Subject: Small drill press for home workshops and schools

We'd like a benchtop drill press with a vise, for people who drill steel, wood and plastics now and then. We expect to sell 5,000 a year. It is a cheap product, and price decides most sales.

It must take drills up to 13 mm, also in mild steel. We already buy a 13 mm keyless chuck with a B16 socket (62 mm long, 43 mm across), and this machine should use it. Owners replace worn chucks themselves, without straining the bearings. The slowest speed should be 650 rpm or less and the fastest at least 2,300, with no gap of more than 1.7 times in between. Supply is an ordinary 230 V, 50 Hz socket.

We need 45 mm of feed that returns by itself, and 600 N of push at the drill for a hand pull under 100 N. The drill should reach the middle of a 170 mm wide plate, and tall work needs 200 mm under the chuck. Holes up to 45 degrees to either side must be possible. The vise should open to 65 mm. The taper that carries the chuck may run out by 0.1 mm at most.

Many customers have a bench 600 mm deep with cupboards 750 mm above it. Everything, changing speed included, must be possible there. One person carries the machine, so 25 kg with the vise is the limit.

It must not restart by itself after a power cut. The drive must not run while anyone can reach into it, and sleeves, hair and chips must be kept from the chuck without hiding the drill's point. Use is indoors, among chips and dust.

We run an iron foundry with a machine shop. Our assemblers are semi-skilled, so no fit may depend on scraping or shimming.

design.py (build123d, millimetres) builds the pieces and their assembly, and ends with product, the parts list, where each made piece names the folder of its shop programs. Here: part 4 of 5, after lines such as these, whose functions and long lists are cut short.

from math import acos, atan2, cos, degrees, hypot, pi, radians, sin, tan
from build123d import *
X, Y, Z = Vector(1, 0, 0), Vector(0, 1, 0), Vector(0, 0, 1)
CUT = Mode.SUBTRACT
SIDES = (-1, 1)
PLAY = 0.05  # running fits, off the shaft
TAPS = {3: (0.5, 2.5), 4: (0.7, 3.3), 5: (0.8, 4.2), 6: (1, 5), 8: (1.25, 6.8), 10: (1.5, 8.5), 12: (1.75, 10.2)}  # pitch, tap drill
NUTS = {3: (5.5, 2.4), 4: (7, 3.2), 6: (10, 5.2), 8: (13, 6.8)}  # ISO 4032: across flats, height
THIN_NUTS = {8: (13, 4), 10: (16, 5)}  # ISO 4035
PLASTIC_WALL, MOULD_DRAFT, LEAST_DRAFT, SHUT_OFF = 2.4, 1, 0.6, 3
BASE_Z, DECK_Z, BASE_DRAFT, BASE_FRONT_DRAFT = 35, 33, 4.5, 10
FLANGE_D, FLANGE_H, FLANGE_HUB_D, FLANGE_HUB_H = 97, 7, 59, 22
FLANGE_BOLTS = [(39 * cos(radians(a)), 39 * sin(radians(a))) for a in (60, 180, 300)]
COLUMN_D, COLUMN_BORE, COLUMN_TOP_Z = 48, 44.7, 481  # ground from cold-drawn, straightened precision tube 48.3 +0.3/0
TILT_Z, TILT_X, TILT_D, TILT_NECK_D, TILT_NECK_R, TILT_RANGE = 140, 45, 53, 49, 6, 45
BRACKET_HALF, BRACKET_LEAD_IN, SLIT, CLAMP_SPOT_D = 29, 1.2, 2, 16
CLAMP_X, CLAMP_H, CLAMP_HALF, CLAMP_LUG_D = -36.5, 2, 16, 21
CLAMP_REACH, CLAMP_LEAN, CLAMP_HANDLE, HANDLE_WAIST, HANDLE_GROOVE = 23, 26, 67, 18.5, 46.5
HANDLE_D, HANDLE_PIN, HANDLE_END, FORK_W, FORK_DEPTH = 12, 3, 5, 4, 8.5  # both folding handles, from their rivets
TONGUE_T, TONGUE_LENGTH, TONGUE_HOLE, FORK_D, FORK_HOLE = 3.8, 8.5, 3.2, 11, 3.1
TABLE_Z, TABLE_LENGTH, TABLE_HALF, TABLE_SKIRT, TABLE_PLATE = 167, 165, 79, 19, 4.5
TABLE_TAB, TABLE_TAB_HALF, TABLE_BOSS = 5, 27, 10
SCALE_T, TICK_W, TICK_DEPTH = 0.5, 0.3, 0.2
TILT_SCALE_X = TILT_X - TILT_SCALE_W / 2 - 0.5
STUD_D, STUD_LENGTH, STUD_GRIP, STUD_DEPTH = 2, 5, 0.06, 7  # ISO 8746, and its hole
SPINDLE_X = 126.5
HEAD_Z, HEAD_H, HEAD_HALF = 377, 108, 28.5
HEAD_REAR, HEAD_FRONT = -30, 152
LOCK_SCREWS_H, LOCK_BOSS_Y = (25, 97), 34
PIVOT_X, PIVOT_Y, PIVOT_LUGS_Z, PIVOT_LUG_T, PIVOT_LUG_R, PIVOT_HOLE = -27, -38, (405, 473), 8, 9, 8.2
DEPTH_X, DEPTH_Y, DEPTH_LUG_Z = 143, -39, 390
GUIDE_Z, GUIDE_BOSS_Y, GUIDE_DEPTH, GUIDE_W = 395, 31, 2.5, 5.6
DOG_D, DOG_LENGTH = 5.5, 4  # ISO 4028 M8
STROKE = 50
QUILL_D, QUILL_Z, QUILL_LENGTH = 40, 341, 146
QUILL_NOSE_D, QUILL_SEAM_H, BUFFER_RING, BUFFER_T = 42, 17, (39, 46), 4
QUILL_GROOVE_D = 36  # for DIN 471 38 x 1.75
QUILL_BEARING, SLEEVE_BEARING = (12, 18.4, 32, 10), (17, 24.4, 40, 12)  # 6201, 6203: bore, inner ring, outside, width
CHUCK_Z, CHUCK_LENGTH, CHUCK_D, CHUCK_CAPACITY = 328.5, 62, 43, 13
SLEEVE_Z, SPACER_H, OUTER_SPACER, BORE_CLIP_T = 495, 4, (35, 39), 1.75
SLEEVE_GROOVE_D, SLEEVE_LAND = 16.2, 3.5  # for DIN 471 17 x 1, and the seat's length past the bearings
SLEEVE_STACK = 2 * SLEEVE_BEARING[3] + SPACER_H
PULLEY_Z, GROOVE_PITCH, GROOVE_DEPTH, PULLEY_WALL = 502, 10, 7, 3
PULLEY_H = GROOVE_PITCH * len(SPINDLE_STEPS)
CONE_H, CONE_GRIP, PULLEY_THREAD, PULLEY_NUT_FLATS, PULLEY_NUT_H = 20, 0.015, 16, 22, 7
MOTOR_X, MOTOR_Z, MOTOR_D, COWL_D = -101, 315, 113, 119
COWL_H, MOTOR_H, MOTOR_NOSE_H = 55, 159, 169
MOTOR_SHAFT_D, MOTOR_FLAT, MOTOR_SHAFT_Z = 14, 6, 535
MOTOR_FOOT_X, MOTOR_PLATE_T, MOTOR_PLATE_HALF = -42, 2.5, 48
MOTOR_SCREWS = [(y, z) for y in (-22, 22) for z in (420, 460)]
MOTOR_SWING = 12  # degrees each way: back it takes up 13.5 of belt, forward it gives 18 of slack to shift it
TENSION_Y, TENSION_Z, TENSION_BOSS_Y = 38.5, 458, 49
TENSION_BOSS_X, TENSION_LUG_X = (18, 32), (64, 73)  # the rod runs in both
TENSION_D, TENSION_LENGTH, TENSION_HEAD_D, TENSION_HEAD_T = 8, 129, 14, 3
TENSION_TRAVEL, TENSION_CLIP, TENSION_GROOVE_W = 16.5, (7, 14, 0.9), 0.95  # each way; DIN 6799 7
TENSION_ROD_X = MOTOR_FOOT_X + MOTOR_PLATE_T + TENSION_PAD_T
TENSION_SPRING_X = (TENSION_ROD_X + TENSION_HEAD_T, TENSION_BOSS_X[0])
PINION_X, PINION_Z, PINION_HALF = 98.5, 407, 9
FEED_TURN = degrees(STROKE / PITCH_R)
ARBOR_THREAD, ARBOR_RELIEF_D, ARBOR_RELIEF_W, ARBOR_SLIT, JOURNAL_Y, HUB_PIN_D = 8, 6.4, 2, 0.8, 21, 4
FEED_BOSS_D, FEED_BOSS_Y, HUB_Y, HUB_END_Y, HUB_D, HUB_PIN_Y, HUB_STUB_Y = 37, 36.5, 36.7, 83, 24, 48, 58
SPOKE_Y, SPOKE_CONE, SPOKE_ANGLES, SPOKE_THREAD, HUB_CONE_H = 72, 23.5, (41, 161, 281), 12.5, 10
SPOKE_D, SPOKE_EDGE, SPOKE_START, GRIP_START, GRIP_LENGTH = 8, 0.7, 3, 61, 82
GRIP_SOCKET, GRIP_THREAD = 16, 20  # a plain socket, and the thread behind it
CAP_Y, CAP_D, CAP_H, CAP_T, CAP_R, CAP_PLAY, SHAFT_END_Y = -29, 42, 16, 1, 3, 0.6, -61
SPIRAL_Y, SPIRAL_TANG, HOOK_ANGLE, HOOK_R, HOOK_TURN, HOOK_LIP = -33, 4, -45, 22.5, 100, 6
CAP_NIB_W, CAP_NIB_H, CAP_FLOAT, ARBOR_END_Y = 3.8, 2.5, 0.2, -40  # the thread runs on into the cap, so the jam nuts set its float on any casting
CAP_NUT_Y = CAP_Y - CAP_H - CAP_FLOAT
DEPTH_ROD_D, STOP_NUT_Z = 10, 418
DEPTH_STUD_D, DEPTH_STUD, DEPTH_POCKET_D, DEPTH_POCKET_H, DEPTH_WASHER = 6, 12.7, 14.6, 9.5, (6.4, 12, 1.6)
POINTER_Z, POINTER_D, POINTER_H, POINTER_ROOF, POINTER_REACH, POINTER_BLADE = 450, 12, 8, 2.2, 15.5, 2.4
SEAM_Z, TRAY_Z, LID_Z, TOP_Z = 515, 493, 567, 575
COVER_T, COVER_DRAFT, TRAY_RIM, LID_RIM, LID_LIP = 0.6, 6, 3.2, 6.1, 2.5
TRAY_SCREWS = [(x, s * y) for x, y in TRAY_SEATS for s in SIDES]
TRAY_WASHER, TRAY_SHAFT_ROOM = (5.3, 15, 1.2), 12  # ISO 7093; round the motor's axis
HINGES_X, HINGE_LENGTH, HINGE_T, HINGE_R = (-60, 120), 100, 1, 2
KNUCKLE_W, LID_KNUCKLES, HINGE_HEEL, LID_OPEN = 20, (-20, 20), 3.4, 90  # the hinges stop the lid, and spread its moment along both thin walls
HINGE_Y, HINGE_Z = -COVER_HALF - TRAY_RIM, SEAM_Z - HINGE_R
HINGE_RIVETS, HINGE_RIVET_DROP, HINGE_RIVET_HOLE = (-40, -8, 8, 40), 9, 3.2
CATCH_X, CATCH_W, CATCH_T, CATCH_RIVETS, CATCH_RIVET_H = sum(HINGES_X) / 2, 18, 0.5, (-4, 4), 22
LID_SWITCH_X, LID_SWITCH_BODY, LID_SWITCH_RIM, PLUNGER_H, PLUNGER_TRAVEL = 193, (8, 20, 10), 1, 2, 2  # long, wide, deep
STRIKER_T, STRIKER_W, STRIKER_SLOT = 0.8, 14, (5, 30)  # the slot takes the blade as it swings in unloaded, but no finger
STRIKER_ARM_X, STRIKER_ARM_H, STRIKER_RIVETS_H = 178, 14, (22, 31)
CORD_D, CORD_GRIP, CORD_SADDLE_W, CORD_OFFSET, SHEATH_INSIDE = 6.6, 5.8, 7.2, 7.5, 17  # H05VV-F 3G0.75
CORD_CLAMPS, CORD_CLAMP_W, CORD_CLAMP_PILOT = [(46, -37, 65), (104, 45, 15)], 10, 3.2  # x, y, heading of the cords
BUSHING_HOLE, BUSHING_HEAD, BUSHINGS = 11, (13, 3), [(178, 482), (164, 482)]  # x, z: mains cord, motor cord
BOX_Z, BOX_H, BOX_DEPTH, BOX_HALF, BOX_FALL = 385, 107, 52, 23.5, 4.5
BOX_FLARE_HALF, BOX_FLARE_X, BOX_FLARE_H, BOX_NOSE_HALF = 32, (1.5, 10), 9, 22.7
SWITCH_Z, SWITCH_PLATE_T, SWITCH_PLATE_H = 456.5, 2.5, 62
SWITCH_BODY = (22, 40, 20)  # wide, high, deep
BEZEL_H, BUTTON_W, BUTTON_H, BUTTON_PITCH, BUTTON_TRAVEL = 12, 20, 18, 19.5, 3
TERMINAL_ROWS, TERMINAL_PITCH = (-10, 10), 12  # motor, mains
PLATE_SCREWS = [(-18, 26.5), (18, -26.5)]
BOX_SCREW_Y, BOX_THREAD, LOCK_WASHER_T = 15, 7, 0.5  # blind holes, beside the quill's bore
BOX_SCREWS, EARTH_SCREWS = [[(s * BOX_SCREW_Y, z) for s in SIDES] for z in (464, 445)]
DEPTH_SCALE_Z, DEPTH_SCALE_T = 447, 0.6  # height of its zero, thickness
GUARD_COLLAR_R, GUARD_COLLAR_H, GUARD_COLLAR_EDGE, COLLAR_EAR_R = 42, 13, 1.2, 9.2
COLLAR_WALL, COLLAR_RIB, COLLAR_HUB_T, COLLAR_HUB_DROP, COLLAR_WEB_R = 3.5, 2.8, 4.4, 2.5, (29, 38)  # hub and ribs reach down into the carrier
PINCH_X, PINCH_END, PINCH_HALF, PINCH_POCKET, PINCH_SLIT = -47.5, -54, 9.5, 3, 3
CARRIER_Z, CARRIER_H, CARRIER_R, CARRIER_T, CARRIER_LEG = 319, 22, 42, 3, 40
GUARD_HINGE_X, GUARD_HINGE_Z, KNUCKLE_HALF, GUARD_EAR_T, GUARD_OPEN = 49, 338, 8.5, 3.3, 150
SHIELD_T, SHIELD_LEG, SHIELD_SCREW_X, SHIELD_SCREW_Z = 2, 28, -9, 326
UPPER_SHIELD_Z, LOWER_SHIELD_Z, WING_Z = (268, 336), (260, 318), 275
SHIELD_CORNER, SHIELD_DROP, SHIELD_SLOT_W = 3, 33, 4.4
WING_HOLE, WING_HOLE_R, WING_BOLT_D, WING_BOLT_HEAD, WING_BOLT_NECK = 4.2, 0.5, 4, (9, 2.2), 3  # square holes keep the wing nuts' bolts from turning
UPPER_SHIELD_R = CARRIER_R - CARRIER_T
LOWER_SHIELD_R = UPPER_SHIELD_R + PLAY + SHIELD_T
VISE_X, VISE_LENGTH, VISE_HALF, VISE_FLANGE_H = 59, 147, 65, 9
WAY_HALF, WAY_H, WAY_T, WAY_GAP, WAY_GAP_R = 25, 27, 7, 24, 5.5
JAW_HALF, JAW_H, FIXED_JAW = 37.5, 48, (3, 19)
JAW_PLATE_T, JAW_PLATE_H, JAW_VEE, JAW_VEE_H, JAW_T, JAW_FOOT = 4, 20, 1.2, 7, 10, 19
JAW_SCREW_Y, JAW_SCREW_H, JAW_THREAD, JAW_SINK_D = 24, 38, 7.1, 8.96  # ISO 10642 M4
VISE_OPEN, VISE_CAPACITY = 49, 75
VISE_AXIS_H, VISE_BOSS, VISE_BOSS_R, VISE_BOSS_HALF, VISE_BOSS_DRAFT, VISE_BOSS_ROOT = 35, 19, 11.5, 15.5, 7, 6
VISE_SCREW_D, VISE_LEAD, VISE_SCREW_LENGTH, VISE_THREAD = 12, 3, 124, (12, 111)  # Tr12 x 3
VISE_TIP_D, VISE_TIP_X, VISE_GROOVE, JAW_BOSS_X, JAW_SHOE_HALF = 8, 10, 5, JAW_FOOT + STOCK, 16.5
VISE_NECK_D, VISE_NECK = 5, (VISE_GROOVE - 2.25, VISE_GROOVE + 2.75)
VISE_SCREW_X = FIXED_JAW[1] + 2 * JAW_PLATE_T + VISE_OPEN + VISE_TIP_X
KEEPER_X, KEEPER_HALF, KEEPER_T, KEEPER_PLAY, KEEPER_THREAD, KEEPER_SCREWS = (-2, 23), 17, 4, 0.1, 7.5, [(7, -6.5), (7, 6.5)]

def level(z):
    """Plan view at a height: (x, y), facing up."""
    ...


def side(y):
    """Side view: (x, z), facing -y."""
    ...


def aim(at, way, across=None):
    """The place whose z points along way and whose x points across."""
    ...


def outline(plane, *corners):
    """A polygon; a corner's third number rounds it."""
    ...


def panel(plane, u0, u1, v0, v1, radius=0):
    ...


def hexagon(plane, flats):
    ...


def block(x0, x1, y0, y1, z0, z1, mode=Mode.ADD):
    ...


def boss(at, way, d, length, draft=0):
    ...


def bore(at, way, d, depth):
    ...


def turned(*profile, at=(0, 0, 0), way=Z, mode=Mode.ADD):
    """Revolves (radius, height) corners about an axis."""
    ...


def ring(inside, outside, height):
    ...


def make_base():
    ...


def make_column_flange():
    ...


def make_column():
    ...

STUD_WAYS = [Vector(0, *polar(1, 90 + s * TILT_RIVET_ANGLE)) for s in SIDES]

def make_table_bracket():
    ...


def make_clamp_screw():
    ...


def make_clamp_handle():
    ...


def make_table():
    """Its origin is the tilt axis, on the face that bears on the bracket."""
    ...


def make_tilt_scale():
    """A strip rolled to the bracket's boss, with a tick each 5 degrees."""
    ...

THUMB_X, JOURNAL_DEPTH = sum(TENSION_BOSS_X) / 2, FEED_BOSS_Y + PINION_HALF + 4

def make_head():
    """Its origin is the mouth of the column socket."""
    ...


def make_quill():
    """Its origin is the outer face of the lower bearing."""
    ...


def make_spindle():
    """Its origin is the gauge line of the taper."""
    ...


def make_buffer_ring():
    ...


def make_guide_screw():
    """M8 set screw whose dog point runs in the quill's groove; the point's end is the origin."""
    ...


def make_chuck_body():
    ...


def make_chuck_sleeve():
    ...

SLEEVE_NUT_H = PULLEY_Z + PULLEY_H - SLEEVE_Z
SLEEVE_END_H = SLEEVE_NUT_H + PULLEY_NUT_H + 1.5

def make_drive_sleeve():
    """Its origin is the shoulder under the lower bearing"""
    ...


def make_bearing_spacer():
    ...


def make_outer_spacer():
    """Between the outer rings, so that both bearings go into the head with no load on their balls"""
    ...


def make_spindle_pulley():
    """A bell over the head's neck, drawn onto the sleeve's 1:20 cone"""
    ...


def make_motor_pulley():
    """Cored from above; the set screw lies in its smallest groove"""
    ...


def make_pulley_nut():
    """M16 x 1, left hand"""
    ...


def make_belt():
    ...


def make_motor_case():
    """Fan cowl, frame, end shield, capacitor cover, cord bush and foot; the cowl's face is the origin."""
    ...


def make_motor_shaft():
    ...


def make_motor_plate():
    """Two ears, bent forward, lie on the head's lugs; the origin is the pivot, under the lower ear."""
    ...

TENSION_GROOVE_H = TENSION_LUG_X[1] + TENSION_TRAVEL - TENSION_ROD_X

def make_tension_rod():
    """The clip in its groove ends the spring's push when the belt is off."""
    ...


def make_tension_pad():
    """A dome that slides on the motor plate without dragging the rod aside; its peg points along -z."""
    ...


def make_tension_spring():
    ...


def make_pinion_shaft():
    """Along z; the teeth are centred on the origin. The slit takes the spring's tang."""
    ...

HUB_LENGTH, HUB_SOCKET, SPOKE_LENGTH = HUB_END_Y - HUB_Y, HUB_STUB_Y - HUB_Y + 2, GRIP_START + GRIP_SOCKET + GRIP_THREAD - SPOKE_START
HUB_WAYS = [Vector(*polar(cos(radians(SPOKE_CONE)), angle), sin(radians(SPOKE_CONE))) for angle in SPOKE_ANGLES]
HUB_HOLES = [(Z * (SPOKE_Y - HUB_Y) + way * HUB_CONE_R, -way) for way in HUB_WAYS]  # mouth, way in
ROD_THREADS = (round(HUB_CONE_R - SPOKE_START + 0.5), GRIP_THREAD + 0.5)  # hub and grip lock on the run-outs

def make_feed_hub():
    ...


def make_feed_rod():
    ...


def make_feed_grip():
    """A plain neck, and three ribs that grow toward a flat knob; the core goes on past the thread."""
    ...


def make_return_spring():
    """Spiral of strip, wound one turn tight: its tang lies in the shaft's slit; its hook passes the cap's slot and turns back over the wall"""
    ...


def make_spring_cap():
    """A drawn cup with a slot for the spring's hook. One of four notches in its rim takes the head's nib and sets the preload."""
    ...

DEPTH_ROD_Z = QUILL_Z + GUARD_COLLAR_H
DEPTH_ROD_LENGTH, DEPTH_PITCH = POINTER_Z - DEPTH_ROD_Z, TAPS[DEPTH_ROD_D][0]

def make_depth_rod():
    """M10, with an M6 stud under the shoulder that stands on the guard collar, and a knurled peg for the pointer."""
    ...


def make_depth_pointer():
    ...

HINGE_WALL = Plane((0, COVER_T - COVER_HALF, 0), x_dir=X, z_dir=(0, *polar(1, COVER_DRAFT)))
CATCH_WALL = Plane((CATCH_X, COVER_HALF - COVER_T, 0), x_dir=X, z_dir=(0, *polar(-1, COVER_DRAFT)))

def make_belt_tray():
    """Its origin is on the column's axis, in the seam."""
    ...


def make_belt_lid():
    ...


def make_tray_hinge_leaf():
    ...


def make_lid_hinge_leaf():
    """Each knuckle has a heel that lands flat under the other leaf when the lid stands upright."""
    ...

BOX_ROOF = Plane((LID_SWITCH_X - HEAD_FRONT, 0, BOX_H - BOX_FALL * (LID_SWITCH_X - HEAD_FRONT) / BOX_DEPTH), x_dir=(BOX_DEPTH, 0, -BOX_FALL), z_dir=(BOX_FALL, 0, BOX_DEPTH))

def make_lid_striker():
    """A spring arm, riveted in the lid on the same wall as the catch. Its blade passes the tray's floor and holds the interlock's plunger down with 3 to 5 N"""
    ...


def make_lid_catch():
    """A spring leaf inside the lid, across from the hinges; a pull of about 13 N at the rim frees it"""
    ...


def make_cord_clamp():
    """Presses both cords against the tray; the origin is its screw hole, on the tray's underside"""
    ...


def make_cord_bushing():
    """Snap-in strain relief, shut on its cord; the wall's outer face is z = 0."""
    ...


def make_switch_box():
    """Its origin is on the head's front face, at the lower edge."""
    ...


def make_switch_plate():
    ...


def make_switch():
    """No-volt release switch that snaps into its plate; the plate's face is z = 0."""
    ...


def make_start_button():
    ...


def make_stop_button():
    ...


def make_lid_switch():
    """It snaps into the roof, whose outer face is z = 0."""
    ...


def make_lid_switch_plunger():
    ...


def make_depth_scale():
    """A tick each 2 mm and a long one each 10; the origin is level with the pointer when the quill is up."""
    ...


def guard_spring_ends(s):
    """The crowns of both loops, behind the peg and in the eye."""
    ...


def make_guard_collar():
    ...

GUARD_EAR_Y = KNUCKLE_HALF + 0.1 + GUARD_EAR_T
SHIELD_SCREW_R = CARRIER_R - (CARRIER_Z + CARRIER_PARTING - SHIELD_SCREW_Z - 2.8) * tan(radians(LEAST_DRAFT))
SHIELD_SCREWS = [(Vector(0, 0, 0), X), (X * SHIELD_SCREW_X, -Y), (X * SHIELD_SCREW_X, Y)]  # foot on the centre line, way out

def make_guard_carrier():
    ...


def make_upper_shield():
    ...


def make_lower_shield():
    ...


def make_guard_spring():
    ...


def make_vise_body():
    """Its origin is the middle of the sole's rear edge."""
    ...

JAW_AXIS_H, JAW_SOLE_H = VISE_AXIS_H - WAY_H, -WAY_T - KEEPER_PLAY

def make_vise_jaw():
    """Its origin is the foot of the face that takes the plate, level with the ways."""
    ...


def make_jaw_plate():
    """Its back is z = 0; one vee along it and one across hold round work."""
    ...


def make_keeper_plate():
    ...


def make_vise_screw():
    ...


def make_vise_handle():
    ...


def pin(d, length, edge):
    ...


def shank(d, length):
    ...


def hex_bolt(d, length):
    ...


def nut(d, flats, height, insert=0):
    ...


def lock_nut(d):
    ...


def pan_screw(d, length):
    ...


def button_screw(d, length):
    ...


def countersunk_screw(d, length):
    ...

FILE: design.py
def cup_square_bolt(d, length):
    across, high = WING_BOLT_HEAD
    with BuildPart() as bolt:
        with BuildSketch(Plane.XZ):
            with BuildLine():
                TangentArc((0, high), (across / 2, 0.4), tangent=X)
                Polyline((across / 2, 0.4), (across / 2, 0), (0, 0), (0, high))
            make_face()
        revolve(axis=Axis.Z)
        extrude(panel(level(0), -d / 2, d / 2, -d / 2, d / 2, WING_HOLE_R), -WING_BOLT_NECK)
        shank(d, length)
    return bolt.part


def set_screw(d, length):
    with BuildPart() as screw:
        shank(d, length)
        extrude(hexagon(Plane.XY, d / 2), -0.4 * d, mode=CUT)
    return screw.part


def rivet(d, grip):
    head, high = 0.875 * d, 0.6 * d
    with BuildPart() as piece:
        with BuildSketch(Plane.XZ):
            with BuildLine():
                TangentArc((0, high), (head, 0), tangent=X)
                Polyline((head, 0), (d / 2, 0), (d / 2, -grip), (head, -grip))
                TangentArc((0, -grip - high), (head, -grip), tangent=X)
                Line((0, -grip - high), (0, high))
            make_face()
        revolve(axis=Axis.Z)
    return piece.part


def make_scale_rivet():
    r, tip = (STUD_D + STUD_GRIP) / 2, 0.6
    with BuildPart() as stud:
        turned((0, 1.3), (1.9, 1.3, 1.2), (1.9, 0), (r, 0), (r, tip - STUD_LENGTH), (r - tip / 2, -STUD_LENGTH), (0, -STUD_LENGTH))
    return stud.part


def make_wing_nut():
    with BuildPart() as piece:
        boss((0, 0, 0), Z, 8, 5.2, 8)
        for s in SIDES:
            extrude(outline(side(0), (s * 2.5, 1.8), (s * 4, 1.8), (s * 10.5, 7, 2), (s * 9, 10.4, 1.8), (s * 6, 10.4, 1.8), (s * 2.5, 5)), 0.8, both=True)
        bore((0, 0, 0), Z, 4, 6)
    return piece.part


THUMB_LENGTH = 20


def make_thumb_screw():
    with BuildPart() as screw:
        shank(6, THUMB_LENGTH)
        turned((0, 0), (4.5, 0), (5.5, 11, 1.5), (0, 11))
        extrude(outline(side(0), (-4, 1.5), (4, 1.5), (12, 3, 2), (12, 11.5, 2), (-12, 11.5, 2), (-12, 3, 2)), 2.5, both=True)
    return screw.part


def circlip(inside, outside, thickness, gap):
    with BuildPart() as clip:
        add(ring(inside, outside, thickness))
        block(0, outside, -gap / 2, gap / 2, 0, thickness, CUT)
    return clip.part


def inner_ring(size):
    return ring(size[0], size[1], size[3])


def outer_ring(size):
    """With its two shields."""
    inside, outside, width = size[1] / 2 + PLAY, size[2] / 2, size[3]
    with BuildPart() as piece:
        turned((inside, 0.3), (outside - 3, 0.3), (outside - 3, 0), (outside, 0), (outside, width), (outside - 3, width), (outside - 3, width - 0.3), (inside, width - 0.3))
    return piece.part


# Places in the machine


def on_spindle(z):
    return Location((SPINDLE_X, 0, z))


def copies(name, count):
    return [f"{name}-{k + 1}" for k in range(count)]


def thread(male, d, pitch, start, end, **more):
    return {"male": male, "d": d, "pitch": pitch, "from": list(start), "to": list(end), **more}


def made(name, material, finish, **more):
    return {name: {"folder": name.lower().replace(" ", "_"), "material": material, "finish": finish, **more}}


def joint(name, kind, on, moves, at, axis, span=None, **more):
    return {"name": name, "type": kind, "on": on, "moves": moves, "at": list(at), "axis": list(axis), **({"range": span} if span else {}), **more}


def put(names, way=None, travel=40, **more):
    return {"put": [names] if isinstance(names, str) else names, **({"from": list(way), "travel": travel} if way else {}), **more}


def group(name, *steps):
    return {"group": name, "steps": list(steps)}


if __name__ == "__main__":
    clamp = aim((CLAMP_X, -CLAMP_HALF, TILT_Z + CLAMP_H), -Y, (-sin(radians(CLAMP_LEAN)), 0, -cos(radians(CLAMP_LEAN))))
    clamp_pin = clamp * Pos(0, 0, CLAMP_REACH)
    tilt_scale = Vector(TILT_SCALE_X, 0, TILT_Z)
    vise_face_x = VISE_X + FIXED_JAW[1]
    jaw = Vector(vise_face_x + 2 * JAW_PLATE_T + VISE_OPEN, 0, TABLE_Z + WAY_H)
    jaw_plates = [aim((vise_face_x, 0, TABLE_Z + JAW_SCREW_H), X, Y), aim((jaw.X, 0, TABLE_Z + JAW_SCREW_H), -X, -Y)]
    keeper = jaw + Z * JAW_SOLE_H
    vise_screw = aim((VISE_X + VISE_SCREW_X, 0, TABLE_Z + VISE_AXIS_H), X, -Z)
    vise_pin = vise_screw * Pos(0, 0, VISE_SCREW_LENGTH)
    hanging, across_fork = Rot(0, -90, 0), Rot(-90, 0, 0) * Pos(0, 0, FORK_D / 2)
    pinion = Vector(PINION_X, 0, PINION_Z)
    spokes = [Vector(way.X, way.Z, -way.Y) for way in HUB_WAYS]
    spiral = aim(pinion + Y * SPIRAL_Y, -Y, X) * Rot(0, 0, HOOK_ANGLE)
    quill_bearings = [on_spindle(z) for z in (QUILL_Z, QUILL_Z + QUILL_LENGTH - QUILL_BEARING[3])]
    sleeve_bearings = [on_spindle(z) for z in (SLEEVE_Z, SLEEVE_Z + SLEEVE_BEARING[3] + SPACER_H)]
    # The heads of both pivot bolts lie between the lugs, where there is room to draw them with the belt tray on.
    pivots = [[aim((PIVOT_X, PIVOT_Y, z - PIVOT_LUG_T), -Z, X), aim((PIVOT_X, PIVOT_Y, z + MOTOR_PLATE_T + 0.1), Z, X)][::s] for z, s in zip(PIVOT_LUGS_Z, SIDES)]
    guard_hinge = Vector(SPINDLE_X + GUARD_HINGE_X, 0, GUARD_HINGE_Z)
    guard_springs = [guard_spring_ends(s) for s in SIDES]
    pinch = Vector(SPINDLE_X + PINCH_X, 0, QUILL_Z + GUARD_COLLAR_H / 2)
    wing = Vector(SPINDLE_X + SHIELD_SCREW_X, 0, WING_Z)
    thumb = Vector(THUMB_X, TENSION_Y + TENSION_D / 2 - PLAY + THUMB_LENGTH, TENSION_Z)
    floor_z = TRAY_Z + COVER_T
    earth_seats = [aim((HEAD_FRONT, y, z), X) for y, z in EARTH_SCREWS]
    cord_clamps = [Location((x, y, TRAY_Z), (0, 0, heading)) for x, y, heading in CORD_CLAMPS]
    box_flank = Vector(1, (BOX_NOSE_HALF - BOX_HALF) / BOX_DEPTH)
    bushings = [aim(Vector(HEAD_FRONT, BOX_HALF, z) + box_flank * (x - HEAD_FRONT), Z.cross(box_flank), box_flank) for x, z in BUSHINGS]
    interlock = Pos(HEAD_FRONT, 0, BOX_Z) * Location(BOX_ROOF)
    switch_plate = aim((HEAD_FRONT + BOX_DEPTH, 0, SWITCH_Z), X, Y)
    switch = switch_plate * Pos(0, 0, SWITCH_PLATE_T)
    flare = Vector(BOX_FLARE_X[1] - BOX_FLARE_X[0], BOX_FLARE_HALF - BOX_HALF, 0).normalized()
    depth_scale = aim((HEAD_FRONT + sum(BOX_FLARE_X) / 2, -(BOX_FLARE_HALF + BOX_HALF) / 2, DEPTH_SCALE_Z), flare.cross(Z), flare)

    m4_lock_nut, m8_set_screw = lock_nut(4), set_screw(8, 10)
    m8_nut, stop_nut, stop_nut_h = nut(8, *NUTS[8]), nut(DEPTH_ROD_D, *THIN_NUTS[DEPTH_ROD_D]), THIN_NUTS[DEPTH_ROD_D][1]
    feed_rod, feed_grip, jaw_plate = make_feed_rod(), make_feed_grip(), make_jaw_plate()

    assembly = Compound(children=[
        Location() * make_base(),  # Base-1
        Location((0, 0, BASE_Z)) * make_column_flange(),  # Column flange-1
        Location((0, 0, BASE_Z)) * make_column(),  # Column-1
        *[Location((x, y, BASE_Z + FLANGE_H), (0, 0, 30)) * hex_bolt(8, 20) for x, y in FLANGE_BOLTS],  # Flange bolt

        Location((0, 0, TILT_Z)) * make_table_bracket(),  # Table bracket-1
        clamp * make_clamp_screw(),  # Clamp screw-1
        clamp_pin * hanging * make_clamp_handle(),  # Clamp handle-1
        *[place * across_fork * rivet(HANDLE_PIN, FORK_D) for place in (clamp_pin, vise_pin)],  # Handle rivet
        Location(tilt_scale) * make_tilt_scale(),  # Tilt scale-1
        *[aim(tilt_scale + way * (TILT_D / 2 + SCALE_T), way) * make_scale_rivet() for way in STUD_WAYS],  # Scale rivet
        Location((TILT_X, 0, TILT_Z)) * make_table(),  # Table-1
        aim((TILT_X + TABLE_BOSS, 0, TILT_Z), X) * circlip(12.2, 21.1, 2.5, 1),  # Tilt spring washer-1
        aim((TILT_X + TABLE_BOSS + 2.5, 0, TILT_Z), X, Y) * hex_bolt(12, 30),  # Tilt bolt-1

        Location((VISE_X, 0, TABLE_Z)) * make_vise_body(),  # Vise body-1
        Location(jaw) * make_vise_jaw(),  # Vise jaw-1
        *[place * jaw_plate for place in jaw_plates],  # Jaw plate
        *[place * Pos(s * JAW_SCREW_Y, 0, JAW_PLATE_T) * countersunk_screw(4, 10) for place in jaw_plates for s in SIDES],  # Jaw screw
        Location(keeper) * make_keeper_plate(),  # Keeper plate-1
        *[aim(keeper + (x, y, -KEEPER_T), -Z) * pan_screw(5, 10) for x, y in KEEPER_SCREWS],  # Keeper screw
        vise_screw * make_vise_screw(),  # Vise screw-1
        aim(vise_screw.position + (VISE_GROOVE, 0, -VISE_NECK_D / 2 - 12.2), -Z) * set_screw(4, 12),  # Jaw grub screw-1
        vise_pin * hanging * make_vise_handle(),  # Vise handle-1

        Location((0, 0, HEAD_Z)) * make_head(),  # Head-1

        *[aim((0, (COLUMN_D - PLAY) / 2 + 10, HEAD_Z + h), Y) * m8_set_screw for h in LOCK_SCREWS_H],  # Head set screw
        aim((SPINDLE_X, QUILL_D / 2 - GUIDE_DEPTH + 0.1, GUIDE_Z), Y) * make_guide_screw(),  # Guide screw-1
        aim((SPINDLE_X, GUIDE_BOSS_Y, GUIDE_Z), Y, Z) * nut(8, *THIN_NUTS[8]),  # Guide locknut-1

        on_spindle(QUILL_Z) * make_quill(),  # Quill-1
        on_spindle(HEAD_Z - BUFFER_T) * make_buffer_ring(),  # Buffer ring-1
        *[place * outer_ring(QUILL_BEARING) for place in quill_bearings],  # Spindle bearing outer ring
        *[place * inner_ring(QUILL_BEARING) for place in quill_bearings],  # Spindle bearing inner ring
        on_spindle(CHUCK_Z) * make_spindle(),  # Spindle-1
        on_spindle(QUILL_Z + QUILL_LENGTH) * circlip(11.5, 16, 1, 1.5),  # Spindle circlip-1
        on_spindle(CHUCK_Z) * make_chuck_body(),  # Chuck body-1
        on_spindle(CHUCK_Z) * make_chuck_sleeve(),  # Chuck sleeve-1

        on_spindle(SLEEVE_Z) * make_drive_sleeve(),  # Drive sleeve-1
        *[place * outer_ring(SLEEVE_BEARING) for place in sleeve_bearings],  # Sleeve bearing outer ring
        *[place * inner_ring(SLEEVE_BEARING) for place in sleeve_bearings],  # Sleeve bearing inner ring
        on_spindle(SLEEVE_Z + SLEEVE_BEARING[3]) * make_bearing_spacer(),  # Bearing spacer-1
        on_spindle(SLEEVE_Z + SLEEVE_BEARING[3]) * make_outer_spacer(),  # Outer spacer-1
        on_spindle(SLEEVE_Z + SLEEVE_STACK) * circlip(SLEEVE_GROOVE_D, 21, 1, 2),  # Sleeve circlip-1
        *[on_spindle(z) * circlip(35, 42.5, BORE_CLIP_T, 8) for z in (SLEEVE_Z - BORE_CLIP_T, SLEEVE_Z + SLEEVE_STACK)],  # Bore circlip
        on_spindle(PULLEY_Z) * make_spindle_pulley(),  # Spindle pulley-1
        on_spindle(PULLEY_Z + PULLEY_H) * make_pulley_nut(),  # Pulley nut-1
        on_spindle(PULLEY_Z + GROOVE_PITCH / 2) * make_belt(),  # Belt-1

        Location((MOTOR_X, 0, MOTOR_Z)) * make_motor_case(),  # Motor case-1
        Location((MOTOR_X, 0, MOTOR_Z + MOTOR_NOSE_H)) * make_motor_shaft(),  # Motor shaft-1
        Location((MOTOR_X, 0, PULLEY_Z)) * make_motor_pulley(),  # Motor pulley-1
        aim((MOTOR_X - MOTOR_FLAT - 8, 0, PULLEY_Z + GROOVE_PITCH / 2), -X) * set_screw(6, 8),  # Pulley set screw-1
        Location((PIVOT_X, PIVOT_Y, PIVOT_LUGS_Z[0])) * make_motor_plate(),  # Motor plate-1
        *[aim((MOTOR_FOOT_X + MOTOR_PLATE_T, y, z), X) * button_screw(6, 12) for y, z in MOTOR_SCREWS],  # Motor screw
        *[head * hex_bolt(8, 22) for head, _ in pivots],  # Pivot bolt
        *[tail * lock_nut(8) for _, tail in pivots],  # Pivot nut
        aim((TENSION_ROD_X, TENSION_Y, TENSION_Z), X) * make_tension_rod(),  # Tension rod-1
        aim((TENSION_ROD_X, TENSION_Y, TENSION_Z), -X) * make_tension_pad(),  # Tension pad-1
        aim((TENSION_SPRING_X[0], TENSION_Y, TENSION_Z), X) * make_tension_spring(),  # Tension spring-1
        aim((TENSION_ROD_X + TENSION_GROOVE_H, TENSION_Y, TENSION_Z), X, -Y) * circlip(*TENSION_CLIP, 5.8),  # Tension clip-1
        aim(thumb, Y, (5, 0, 3)) * make_thumb_screw(),  # Thumb screw-1

        aim(pinion, Y, X) * make_pinion_shaft(),  # Pinion shaft-1
        aim(pinion + Y * HUB_Y, Y, X) * make_feed_hub(),  # Feed hub-1
        Location(pinion + (0, HUB_PIN_Y, -11)) * pin(HUB_PIN_D, 22, 0.4),  # Hub pin-1
        *[aim(pinion + Y * SPOKE_Y + way * SPOKE_START, way) * feed_rod for way in spokes],  # Feed rod
        *[aim(pinion + Y * SPOKE_Y + way * GRIP_START, way) * feed_grip for way in spokes],  # Feed grip
        spiral * make_return_spring(),  # Return spring-1
        aim(pinion + Y * (CAP_Y - CAP_FLOAT / 2), -Y, X) * Rot(0, 0, HOOK_ANGLE) * make_spring_cap(),  # Spring cap-1
        *[aim(pinion + Y * (CAP_NUT_Y - k * NUTS[8][1]), -Y, X) * m8_nut for k in range(2)],  # Spring cap nut

        Location((DEPTH_X, DEPTH_Y, DEPTH_ROD_Z)) * make_depth_rod(),  # Depth rod-1
        aim((DEPTH_X, DEPTH_Y, QUILL_Z + DEPTH_POCKET_H), -Z) * ring(*DEPTH_WASHER),  # Depth rod washer-1
        aim((DEPTH_X, DEPTH_Y, QUILL_Z + DEPTH_POCKET_H - DEPTH_WASHER[2]), -Z, X) * lock_nut(DEPTH_STUD_D),  # Depth rod nut-1
        *[Location((DEPTH_X, DEPTH_Y, STOP_NUT_Z + k * stop_nut_h)) * stop_nut for k in range(2)],  # Stop nut
        Location((DEPTH_X, DEPTH_Y, POINTER_Z), (0, 0, 20)) * make_depth_pointer(),  # Depth pointer-1
        depth_scale * make_depth_scale(),  # Depth scale-1

        on_spindle(QUILL_Z) * make_guard_collar(),  # Guard collar-1
        aim((SPINDLE_X, 0, QUILL_Z - COLLAR_HUB_DROP), -Z, X) * circlip(QUILL_GROOVE_D, 44.4, BORE_CLIP_T, 4),  # Collar circlip-1
        aim(pinch - Y * PINCH_HALF, -Y) * pan_screw(4, 25),  # Pinch screw-1
        aim(pinch + Y * (PINCH_HALF - PINCH_POCKET), Y, Z) * m4_lock_nut,  # Pinch nut-1
        on_spindle(CARRIER_Z) * make_guard_carrier(),  # Guard carrier-1
        aim(guard_hinge - Y * GUARD_EAR_Y, -Y) * pan_screw(4, 30),  # Guard hinge screw-1
        aim(guard_hinge + Y * GUARD_EAR_Y, Y) * m4_lock_nut,  # Guard hinge nut-1
        *[aim(low, high - low, (high - low).cross(Z).cross(high - low)) * make_guard_spring() for low, high in guard_springs],  # Guard spring
        on_spindle(UPPER_SHIELD_Z[0]) * make_upper_shield(),  # Upper shield-1
        on_spindle(LOWER_SHIELD_Z[0]) * make_lower_shield(),  # Lower shield-1
        *[on_spindle(SHIELD_SCREW_Z) * aim(foot + way * SHIELD_SCREW_R, way) * pan_screw(3, 10) for foot, way in SHIELD_SCREWS],  # Shield screw
        *[on_spindle(SHIELD_SCREW_Z) * aim(foot + way * (UPPER_SHIELD_R - SHIELD_T - 0.1 * way.X), -way, Z) * lock_nut(3) for foot, way in SHIELD_SCREWS],  # Shield nut
        *[aim(wing + Y * s * (UPPER_SHIELD_R - SHIELD_T), -s * Y, X) * cup_square_bolt(WING_BOLT_D, 10) for s in SIDES],  # Shield clamp screw
        *[aim(wing + Y * s * LOWER_SHIELD_R, s * Y, Z) * make_wing_nut() for s in SIDES],  # Wing nut

        Location((0, 0, SEAM_Z)) * make_belt_tray(),  # Belt tray-1
        *[Location((x, y, floor_z)) * ring(*TRAY_WASHER) for x, y in TRAY_SCREWS],  # Tray washer
        *[Location((x, y, floor_z + TRAY_WASHER[2])) * pan_screw(5, 12) for x, y in TRAY_SCREWS],  # Tray screw
        Location((0, 0, SEAM_Z)) * make_belt_lid(),  # Belt lid-1
        *[Location((x, HINGE_Y, HINGE_Z)) * make_tray_hinge_leaf() for x in HINGES_X],  # Tray hinge leaf
        *[Location((x, HINGE_Y, HINGE_Z)) * make_lid_hinge_leaf() for x in HINGES_X],  # Lid hinge leaf
        *[Pos(0, 0, SEAM_Z) * Location(HINGE_WALL) * Pos(x + along, HINGE_RIVET_DROP, HINGE_T) * rivet(3, HINGE_T + COVER_T) for x in HINGES_X for along in HINGE_RIVETS],  # Hinge rivet
        Location((STRIKER_ARM_X, 0, SEAM_Z)) * make_lid_striker(),  # Lid striker-1
        *[Pos(0, 0, SEAM_Z) * Location(CATCH_WALL) * Pos(STRIKER_ARM_X - CATCH_X, h, STRIKER_T) * rivet(3, STRIKER_T + COVER_T) for h in STRIKER_RIVETS_H],  # Striker rivet
        Location((CATCH_X, 0, SEAM_Z)) * make_lid_catch(),  # Lid catch-1
        *[Pos(0, 0, SEAM_Z) * Location(CATCH_WALL) * Pos(along, CATCH_RIVET_H, CATCH_T) * rivet(3, CATCH_T + COVER_T) for along in CATCH_RIVETS],  # Catch rivet
        *[place * make_cord_clamp() for place in cord_clamps],  # Cord clamp
        *[place * Pos(0, 0, COVER_T) * pan_screw(3.9, 13) for place in cord_clamps],  # Cord clamp screw

        Location((HEAD_FRONT, 0, BOX_Z)) * make_switch_box(),  # Switch box-1
        *[aim((HEAD_FRONT + PLASTIC_WALL, y, z), X) * pan_screw(4, 8) for y, z in BOX_SCREWS],  # Switch box screw
        *[place * make_cord_bushing() for place in bushings],  # Cord bushing
        interlock * make_lid_switch(),  # Lid switch-1
        interlock * make_lid_switch_plunger(),  # Lid switch plunger-1
        *[seat * ring(4.3, 8, LOCK_WASHER_T) for seat in earth_seats],  # Earth lock washer
        *[seat * Pos(0, 0, LOCK_WASHER_T) * pan_screw(4, 6) for seat in earth_seats],  # Earth screw
        switch_plate * make_switch_plate(),  # Switch plate-1
        *[switch * Pos(u, v) * pan_screw(2.9, 9.5) for u, v in PLATE_SCREWS],  # Switch plate screw
        switch * make_switch(),  # Switch-1
        switch * Pos(0, BUTTON_PITCH / 2, 1 + BUTTON_TRAVEL) * make_start_button(),  # Start button-1
        switch * Pos(0, -BUTTON_PITCH / 2, 1 + BUTTON_TRAVEL) * make_stop_button(),  # Stop button-1
    ])

    black, white, blue = "#2b2b2d paint", "#e9e9e6 paint", "#0b6488 paint"
    iron, turning_steel, lever_steel, sheet = "cast iron", "free-cutting steel 11SMnPb30", "alloy steel 42CrMo4", "steel DC01"
    motor = "single-phase induction motor 230 V 300 W 1400 rpm with run capacitor, self-holding thermal cut-out, fan and cord"
    chuck = "keyless drill chuck 1.5-13 mm B16"
    main_switch = "no-volt release switch 230 V 6 A, two poles"
    lid_switch = "snap-in plunger micro switch 250 V 5 A with leads"
    hinge = "cranked hinge 100 x 1 with a stop at 90 degrees"

    table_down, table_up = BASE_Z + FLANGE_HUB_H - TILT_Z + BRACKET_HALF, LOWER_SHIELD_Z[0] - TABLE_Z
    m8_turn, depth_turn, vise_turn = (360 / pitch for pitch in (TAPS[8][0], DEPTH_PITCH, VISE_LEAD))
    nuts_down, nuts_up = ((z - STOP_NUT_Z) * depth_turn for z in (DEPTH_LUG_Z, POINTER_Z - 2 * stop_nut_h))
    depth_axis, full_depth = (DEPTH_X, DEPTH_Y, STOP_NUT_Z + stop_nut_h), {"depth lock": nuts_up, "depth stop": nuts_up}
    cord_z = TRAY_Z - CORD_GRIP / 2
    motor_tabs, live_tab, neutral_tab = [{"on": "Switch-1", "by": "spade 4.8", "at": list(switch.position + (-SWITCH_BODY[2], s * TERMINAL_PITCH / 2, TERMINAL_ROWS[abs(s)])),
                                          "out": list(-X), "row": list(Y), "pitch": TERMINAL_PITCH} for s in (0, *SIDES)]
    live_link = {"by": "bullet", "at": [180, -16, 447]}  # an insulated pair; the mains core has the socket
    mains_earth, motor_earth = [{"on": "Head-1", "by": "ring M4", "at": [HEAD_FRONT, y, z], "out": list(-Z), "row": list(X)} for y, z in EARTH_SCREWS]
    motor_holds, mains_holds = [{key: {"by": name, "at": list((place * Pos(0, s * CORD_OFFSET, -CORD_GRIP / 2)).position), "along": list(place.x_axis.direction)}
                                 for key, name, place in zip(("rear", "front"), copies("Cord clamp", 2), cord_clamps)} for s in SIDES]
    mains_entry, motor_entry = [{"by": name, "at": list(place.position), "along": list(-place.z_axis.direction)} for name, place in zip(copies("Cord bushing", 2), bushings)]
    mains_strip, motor_strip = [{"by": "strip", "at": list((place * Pos(0, 0, -SHEATH_INSIDE)).position), "along": list(-Y)} for place in bushings]

    product = {
        "name": "Benchtop drill press with vise",
        "yearly": 5000,
        "pieces": {
            **made("Base", iron, black),
            **made("Column flange", iron, black),
            **made("Column", "mild steel S235", "steel"),
            **made("Table bracket", iron, white, threads=[thread(False, 8, 1.25, (CLAMP_X, 1, CLAMP_H), (CLAMP_X, CLAMP_HALF, CLAMP_H))]),
            **made("Clamp screw", lever_steel, "blackened steel", threads=[thread(True, 8, 1.25, (0, 0, -12), (0, 0, -2 * CLAMP_HALF))]),
            **made("Clamp handle", lever_steel, "blackened steel"),
            **made("Tilt scale", "aluminium 5052-H32", "aluminium"),
            **made("Table", iron, white),
            **made("Vise body", iron, blue),
            **made("Vise jaw", iron, blue),
            **made("Jaw plate", "steel C45", "blackened steel"),
            **made("Keeper plate", "steel C45", "zinc steel"),
            **made("Vise screw", "steel C45", "zinc steel"),
            **made("Vise handle", lever_steel, "zinc steel"),
            **made("Head", iron, white, threads=[thread(False, 8, 1.25, (SPINDLE_X, QUILL_D / 2, GUIDE_Z - HEAD_Z), (SPINDLE_X, GUIDE_BOSS_Y, GUIDE_Z - HEAD_Z))]),
            **made("Quill", "steel C45", "steel"),
            **made("Buffer ring", "rubber NBR", "black rubber"),
            **made("Spindle", "steel C45", "steel"),
            **made("Drive sleeve", "steel C45", "steel", threads=[thread(True, PULLEY_THREAD, 1, Z * SLEEVE_NUT_H, Z * SLEEVE_END_H, left=True)]),
            **made("Bearing spacer", "acetal (POM)", "white plastic"),
            **made("Outer spacer", "acetal (POM)", "white plastic"),
            **made("Spindle pulley", "aluminium A380", "aluminium"),
            **made("Pulley nut", turning_steel, "blackened steel", threads=[thread(False, PULLEY_THREAD, 1, (0, 0, 0), Z * PULLEY_NUT_H, left=True)]),
            **made("Motor pulley", "aluminium A380", "aluminium"),
            **made("Motor plate", sheet, black),
            **made("Tension rod", "cold-heading steel C10C", "blackened steel"),
            **made("Tension pad", "acetal (POM)", "black plastic"),
            **made("Tension spring", "spring steel", "blackened steel"),
            **made("Pinion shaft", "steel C45", "steel"),
            **made("Feed hub", turning_steel, "steel", threads=[thread(False, SPOKE_D, 1.25, mouth, mouth + way * SPOKE_THREAD) for mouth, way in HUB_HOLES]),
            **made("Feed rod", lever_steel, "chrome", threads=[thread(True, SPOKE_D, 1.25, Z * a, Z * b) for a, b in ((0, ROD_THREADS[0]), (SPOKE_LENGTH - ROD_THREADS[1], SPOKE_LENGTH))]),
            **made("Feed grip", "bakelite", "black plastic", threads=[thread(False, SPOKE_D, 1.25, Z * GRIP_SOCKET, Z * (GRIP_SOCKET + GRIP_THREAD))]),
            **made("Return spring", "spring steel", "blackened steel", flexible=True),
            **made("Spring cap", sheet, "chrome"),
            **made("Depth rod", "cold-heading steel C10C", "blackened steel",
                   threads=[thread(True, DEPTH_ROD_D, DEPTH_PITCH, (0, 0, 0), Z * DEPTH_ROD_LENGTH), thread(True, DEPTH_STUD_D, TAPS[DEPTH_STUD_D][0], Z * -2, Z * -DEPTH_STUD)]),
            **made("Depth pointer", "ABS", "#f2cf12 plastic"),
            **made("Depth scale", "aluminium 5052-H32", "black paint"),
            **made("Guard collar", "PA6-GF30", "#c01a24 plastic"),
            **made("Guard carrier", "PA6-GF30", "#c01a24 plastic"),
            **made("Guard spring", "spring steel", "zinc steel"),
            **made("Upper shield", "PC", "clear"),
            **made("Lower shield", "PC", "clear"),
            **made("Belt tray", sheet, black),
            **made("Belt lid", sheet, black),
            **made("Lid striker", "spring steel", "blackened steel", flexible=True),
            **made("Lid catch", "spring steel", "blackened steel", flexible=True),
            **made("Cord clamp", "PA6-GF30", "black plastic"),
            **made("Switch box", "ABS V0", "black plastic"),
            **made("Switch plate", "ABS V0", "black plastic"),
            "Motor case": {"bought": motor, "finish": "#1c1c1e paint", "grams": 4475,
                           "threads": [thread(False, 6, 1, (MOTOR_FOOT_X - MOTOR_X, y, z - MOTOR_Z), (MOTOR_FOOT_X - MOTOR_X - 12, y, z - MOTOR_Z)) for y, z in MOTOR_SCREWS]},
            "Motor shaft": {"bought": motor, "finish": "steel", "grams": 125},
            "Chuck body": {"bought": chuck, "finish": "steel", "grams": 210},
            "Chuck sleeve": {"bought": chuck, "finish": "blackened steel", "grams": 90},
            "Belt": {"bought": "V-belt 8 x 5, 672 long", "material": "rubber", "finish": "black rubber", "grams": 26},
            "Switch": {"bought": main_switch, "finish": "#f2cf12 plastic", "grams": 55},
            "Start button": {"bought": main_switch, "finish": "#149a5a plastic", "grams": 2},
            "Stop button": {"bought": main_switch, "finish": "#d83a3a plastic", "grams": 3},
            "Lid switch": {"bought": lid_switch, "finish": "black plastic", "grams": 8},
            "Lid switch plunger": {"bought": lid_switch, "finish": "red plastic", "grams": 0.3},
            "Tray hinge leaf": {"bought": hinge, "material": sheet, "finish": black},
            "Lid hinge leaf": {"bought": hinge, "material": sheet, "finish": black},
            "Cord bushing": {"bought": "strain relief bushing for cords 6 to 7.5, hole 11", "material": "PA6", "finish": "black plastic"},
            "Spindle bearing outer ring": {"bought": "BEARING 6201"},
            "Spindle bearing inner ring": {"bought": "BEARING 6201"},
            "Sleeve bearing outer ring": {"bought": "BEARING 6203"},
            "Sleeve bearing inner ring": {"bought": "BEARING 6203"},
            "Spindle circlip": {"bought": "circlip DIN 471 12 x 1", "material": "spring steel", "finish": "blackened steel", "flexible": True},
            "Sleeve circlip": {"bought": "circlip DIN 471 17 x 1", "material": "spring steel", "finish": "blackened steel", "flexible": True},
            "Collar circlip": {"bought": "circlip DIN 471 38 x 1.75", "material": "spring steel", "finish": "blackened steel", "flexible": True},
            "Tension clip": {"bought": "DIN6799 7", "finish": "blackened steel", "flexible": True},
            "Bore circlip": {"bought": "circlip DIN 472 40 x 1.75", "material": "spring steel", "finish": "blackened steel", "flexible": True},
            "Guide screw": {"bought": "dog point set screw ISO 4028 M8 x 20", "finish": "blackened steel", "threads": [thread(True, 8, 1.25, Z * (DOG_LENGTH + 0.7), Z * 20)]},
            "Thumb screw": {"bought": "wing knob screw M6 x 20", "finish": "black plastic", "grams": 8, "threads": [thread(True, 6, 1, (0, 0, 0), Z * -THUMB_LENGTH)]},
            "Tilt spring washer": {"bought": "spring washer DIN 127 M12", "material": "spring steel", "finish": "blackened steel"},
            "Scale rivet": {"bought": "round head drive stud ISO 8746 2 x 5", "finish": "zinc steel"},
            "Flange bolt": {"bought": "ISO4017 M8x20", "finish": "blackened steel"},
            "Pivot bolt": {"bought": "ISO4017 M8x22", "finish": "blackened steel"},
            "Pivot nut": {"bought": "ISO7040 M8", "finish": "blackened steel"},
            "Tilt bolt": {"bought": "ISO4017 M12x30", "finish": "blackened steel"},
            "Handle rivet": {"bought": "RIVET 3x11", "finish": "blackened steel"},
            "Hinge rivet": {"bought": "RIVET 3x1.6", "finish": "blackened steel"},
            "Striker rivet": {"bought": "RIVET 3x1.4", "finish": "blackened steel"},
            "Catch rivet": {"bought": "RIVET 3x1.1", "finish": "blackened steel"},
            "Hub pin": {"bought": "ISO2338 4x22"},
            "Jaw screw": {"bought": "ISO10642 M4x10", "finish": "blackened steel"},
            "Keeper screw": {"bought": "ISO7045 M5x10"},  # with thread lock
            "Jaw grub screw": {"bought": "ISO4026 M4x12"},  # with thread lock
            "Head set screw": {"bought": "ISO4026 M8x10", "finish": "blackened steel"},
            "Pulley set screw": {"bought": "ISO4026 M6x8"},  # with thread lock
            "Motor screw": {"bought": "ISO7380 M6x12", "finish": "blackened steel"},  # with thread lock
            "Guide locknut": {"bought": "ISO4035 M8", "finish": "blackened steel"},
            "Stop nut": {"bought": "ISO4035 M10", "finish": "blackened steel"},
            "Spring cap nut": {"bought": "ISO4032 M8", "finish": "blackened steel"},
            "Depth rod washer": {"bought": "ISO7089 M6"},
            "Depth rod nut": {"bought": "ISO7040 M6"},
            "Pinch screw": {"bought": "ISO7045 M4x25"},
            "Pinch nut": {"bought": "ISO10511 M4"},
            "Guard hinge screw": {"bought": "ISO7045 M4x30"},
            "Guard hinge nut": {"bought": "ISO10511 M4"},
            "Shield screw": {"bought": "ISO7045 M3x10"},
            "Shield nut": {"bought": "ISO10511 M3"},
            "Shield clamp screw": {"bought": "cup head square neck bolt M4 x 10", "material": "cold-heading steel C10C", "finish": "zinc steel",
                                   "threads": [thread(True, WING_BOLT_D, 0.7, Z * -WING_BOLT_NECK, Z * -10)]},
            "Wing nut": {"bought": "DIN315 M4"},
            "Tray screw": {"bought": "ISO7045 M5x12"},  # with thread lock
            "Tray washer": {"bought": "large washer ISO 7093 M5", "material": sheet, "finish": "zinc steel"},
            "Cord clamp screw": {"bought": "TAPPING 3.9x13", "finish": "blackened steel"},
            "Switch box screw": {"bought": "ISO7045 M4x8"},
            "Earth lock washer": {"bought": "serrated lock washer DIN 6798 A M4", "material": "spring steel", "finish": "zinc steel"},
            "Earth screw": {"bought": "ISO7045 M4x6"},
            "Switch plate screw": {"bought": "TAPPING 2.9x9.5"},
        },
        "bodies": {
            "frame": ["Base-1"],
            "bracket": ["Table bracket-1", "Tilt scale-1", *copies("Scale rivet", 2), "Tilt bolt-1", "Tilt spring washer-1"],
            "clamp screw": ["Clamp screw-1"],
            "clamp handle": ["Clamp handle-1", "Handle rivet-1"],
            "table": ["Table-1"],
            "vise": ["Vise body-1", "Jaw plate-1", "Jaw screw-1", "Jaw screw-2"],
            "vise jaw": ["Vise jaw-1", "Jaw plate-2", "Jaw screw-3", "Jaw screw-4", "Keeper plate-1", *copies("Keeper screw", 2), "Jaw grub screw-1"],
            "vise screw": ["Vise screw-1"],
            "vise handle": ["Vise handle-1", "Handle rivet-2"],
            "motor": ["Motor case-1", "Motor plate-1", *copies("Motor screw", 4)],
            "rotor": ["Motor shaft-1", "Motor pulley-1", "Pulley set screw-1"],
            "tension rod": ["Tension rod-1", "Tension pad-1", "Tension clip-1"],
            "thumb screw": ["Thumb screw-1"],
            "pulley": ["Drive sleeve-1", *copies("Sleeve bearing inner ring", 2), "Bearing spacer-1", "Sleeve circlip-1", "Spindle pulley-1", "Pulley nut-1"],
            "quill": ["Quill-1", "Buffer ring-1", *copies("Spindle bearing outer ring", 2), "Guard collar-1", "Collar circlip-1", "Pinch screw-1", "Pinch nut-1",
                      "Depth rod-1", "Depth rod washer-1", "Depth rod nut-1", "Depth pointer-1"],
            "spindle": ["Spindle-1", *copies("Spindle bearing inner ring", 2), "Spindle circlip-1", "Chuck body-1"],
            "chuck sleeve": ["Chuck sleeve-1"],
            "feed": ["Pinion shaft-1", "Feed hub-1", "Hub pin-1", *copies("Feed rod", 3), *copies("Feed grip", 3), *copies("Spring cap nut", 2)],
            "stop nut": ["Stop nut-1"],
            "stop locknut": ["Stop nut-2"],
            "guard": ["Guard carrier-1", "Guard hinge screw-1", "Guard hinge nut-1", "Upper shield-1", *copies("Shield screw", 3), *copies("Shield nut", 3),
                      *copies("Shield clamp screw", 2), *copies("Wing nut", 2)],
            "lower shield": ["Lower shield-1"],
            "lid": ["Belt lid-1", *copies("Lid hinge leaf", 2), "Lid striker-1", *copies("Striker rivet", 2), "Lid catch-1", *copies("Catch rivet", 2)],
            "plunger": ["Lid switch plunger-1"],
            "start button": ["Start button-1"],
            "stop button": ["Stop button-1"],
        },
        "joins": [
            ["Column-1", "Column flange-1", "press"],
            *[[stud, "Table bracket-1", "press"] for stud in copies("Scale rivet", 2)],
            *[[race, "Quill-1", "press"] for race in copies("Spindle bearing outer ring", 2)],
            *[[race, "Spindle-1", "press"] for race in copies("Spindle bearing inner ring", 2)],
            *[[race, "Drive sleeve-1", "press"] for race in copies("Sleeve bearing inner ring", 2)],
            ["Spindle pulley-1", "Drive sleeve-1", "press"],  # a 1:20 cone that the pulley nut draws tight
            ["Chuck body-1", "Spindle-1", "press"],  # the self-holding B16 taper, knocked on, and wedged off against the spindle's collar
            ["Hub pin-1", "Feed hub-1", "press"],
            ["Depth pointer-1", "Depth rod-1", "press"],
            ["Guard collar-1", "Quill-1", "clamp"],
            ["Tension pad-1", "Tension rod-1", "press"],
            ["Depth scale-1", "Switch box-1", "glue"],
            ["Switch-1", "Switch plate-1", "snap"],
            *[[piece, "Switch box-1", "snap"] for piece in ("Lid switch-1", *copies("Cord bushing", 2))],
            *[[leaf, "Belt lid-1", "weld"] for leaf in copies("Lid hinge leaf", 2)],  # spot welds, made before the lid is coated
        ],
        "joints": [
            joint("motor swing", "hinge", "frame", "motor", (PIVOT_X, PIVOT_Y, PIVOT_LUGS_Z[0]), -Z, [-MOTOR_SWING, MOTOR_SWING], after={"tension lock": 360}),
            joint("tension rod", "slide", "frame", "tension rod", (TENSION_BOSS_X[0], TENSION_Y, TENSION_Z), X, [-TENSION_TRAVEL, TENSION_TRAVEL], holds_by=["Thumb screw-1", "Tension rod-1"]),
            joint("tension lock", "screw", "frame", "thumb screw", thumb, Y, [0, 7 * 360], pitch=1, comes_out=True),
            joint("motor", "hinge", "motor", "rotor", (MOTOR_X, 0, PULLEY_Z), -Z),
            joint("pulley", "hinge", "frame", "pulley", (SPINDLE_X, 0, SLEEVE_Z), -Z),
            joint("feed", "hinge", "frame", "feed", pinion, Y, [0, FEED_TURN], after=full_depth),
            joint("quill", "slide", "frame", "quill", (SPINDLE_X, 0, HEAD_Z), -Z, [0, STROKE]),
            joint("spindle", "hinge", "quill", "spindle", (SPINDLE_X, 0, QUILL_Z), -Z),
            joint("chuck", "hinge", "spindle", "chuck sleeve", (SPINDLE_X, 0, CHUCK_Z), Z, holds_by=["Chuck sleeve-1", "Chuck body-1"]),
            # The lower nut meets the head's lug at the set depth; the upper is jammed against it.
            joint("depth stop", "screw", "quill", "stop nut", depth_axis, Z, [nuts_down, nuts_up], pitch=DEPTH_PITCH, after={"depth lock": nuts_up}),
            joint("depth lock", "screw", "quill", "stop locknut", depth_axis, Z, [nuts_down, nuts_up], pitch=DEPTH_PITCH, after={"depth stop": nuts_down}),
            # The guard's springs go over centre and hold it shut or open; the lock nut sets the drag of its hinge.
            joint("guard", "hinge", "quill", "guard", guard_hinge, -Y, [0, GUARD_OPEN]),
            joint("shield", "slide", "guard", "lower shield", wing, -Z, [0, SHIELD_DROP], holds_by=["Wing nut-1", "Lower shield-1"]),
            # The table's range ends under the shield; swung aside or with the guard open it goes higher
            joint("table", "turn-slide", "frame", "bracket", (0, 0, TILT_Z), Z, {"slide": [table_down, table_up], "turn": [-180, 180]},
                  after={"table clamp": 270}, holds_by=["Table bracket-1", "Column-1"]),
            joint("table clamp", "screw", "bracket", "clamp screw", clamp.position, -Y, [0, CLAMP_HALF * m8_turn], pitch=1.25, comes_out=True),
            joint("clamp handle", "hinge", "clamp screw", "clamp handle", clamp_pin.position, -clamp_pin.y_axis.direction, [-27, 188], holds_by="hand"),
            # The table has no stop on its bolt; its scale reads to 45 degrees each way.
            # A spanner slackens the bolt before the table tilts, and draws it tight after
            joint("tilt", "hinge", "bracket", "table", (TILT_X, 0, TILT_Z), X, holds_by=["Table-1", "Table bracket-1"]),
            joint("vise", "slide", "table", "vise", (VISE_X + VISE_LENGTH / 2, 0, TABLE_Z), X, [0, 250], loose=True),
            joint("vise screw", "screw", "vise", "vise screw", vise_screw.position, -X, [(VISE_OPEN - VISE_CAPACITY) * vise_turn, VISE_OPEN * vise_turn], pitch=VISE_LEAD),
            joint("vise jaw", "slide", "vise", "vise jaw", jaw, -X, [VISE_OPEN - VISE_CAPACITY, VISE_OPEN]),
            joint("vise handle", "hinge", "vise screw", "vise handle", vise_pin.position, -vise_pin.y_axis.direction, [-18, 198], holds_by="hand"),
            joint("lid", "hinge", "frame", "lid", (0, HINGE_Y, HINGE_Z), X, [0, LID_OPEN], holds_by=["Lid catch-1", "Belt tray-1"]),
            joint("interlock", "slide", "frame", "plunger", interlock.position, BOX_ROOF.z_dir, [0, PLUNGER_TRAVEL], after={"lid": 30}),
            joint("start", "slide", "frame", "start button", switch.position + Z * BUTTON_PITCH / 2, -X, [0, BUTTON_TRAVEL]),

            joint("stop", "slide", "frame", "stop button", switch.position - Z * BUTTON_PITCH / 2, -X, [0, BUTTON_TRAVEL]),
        ],
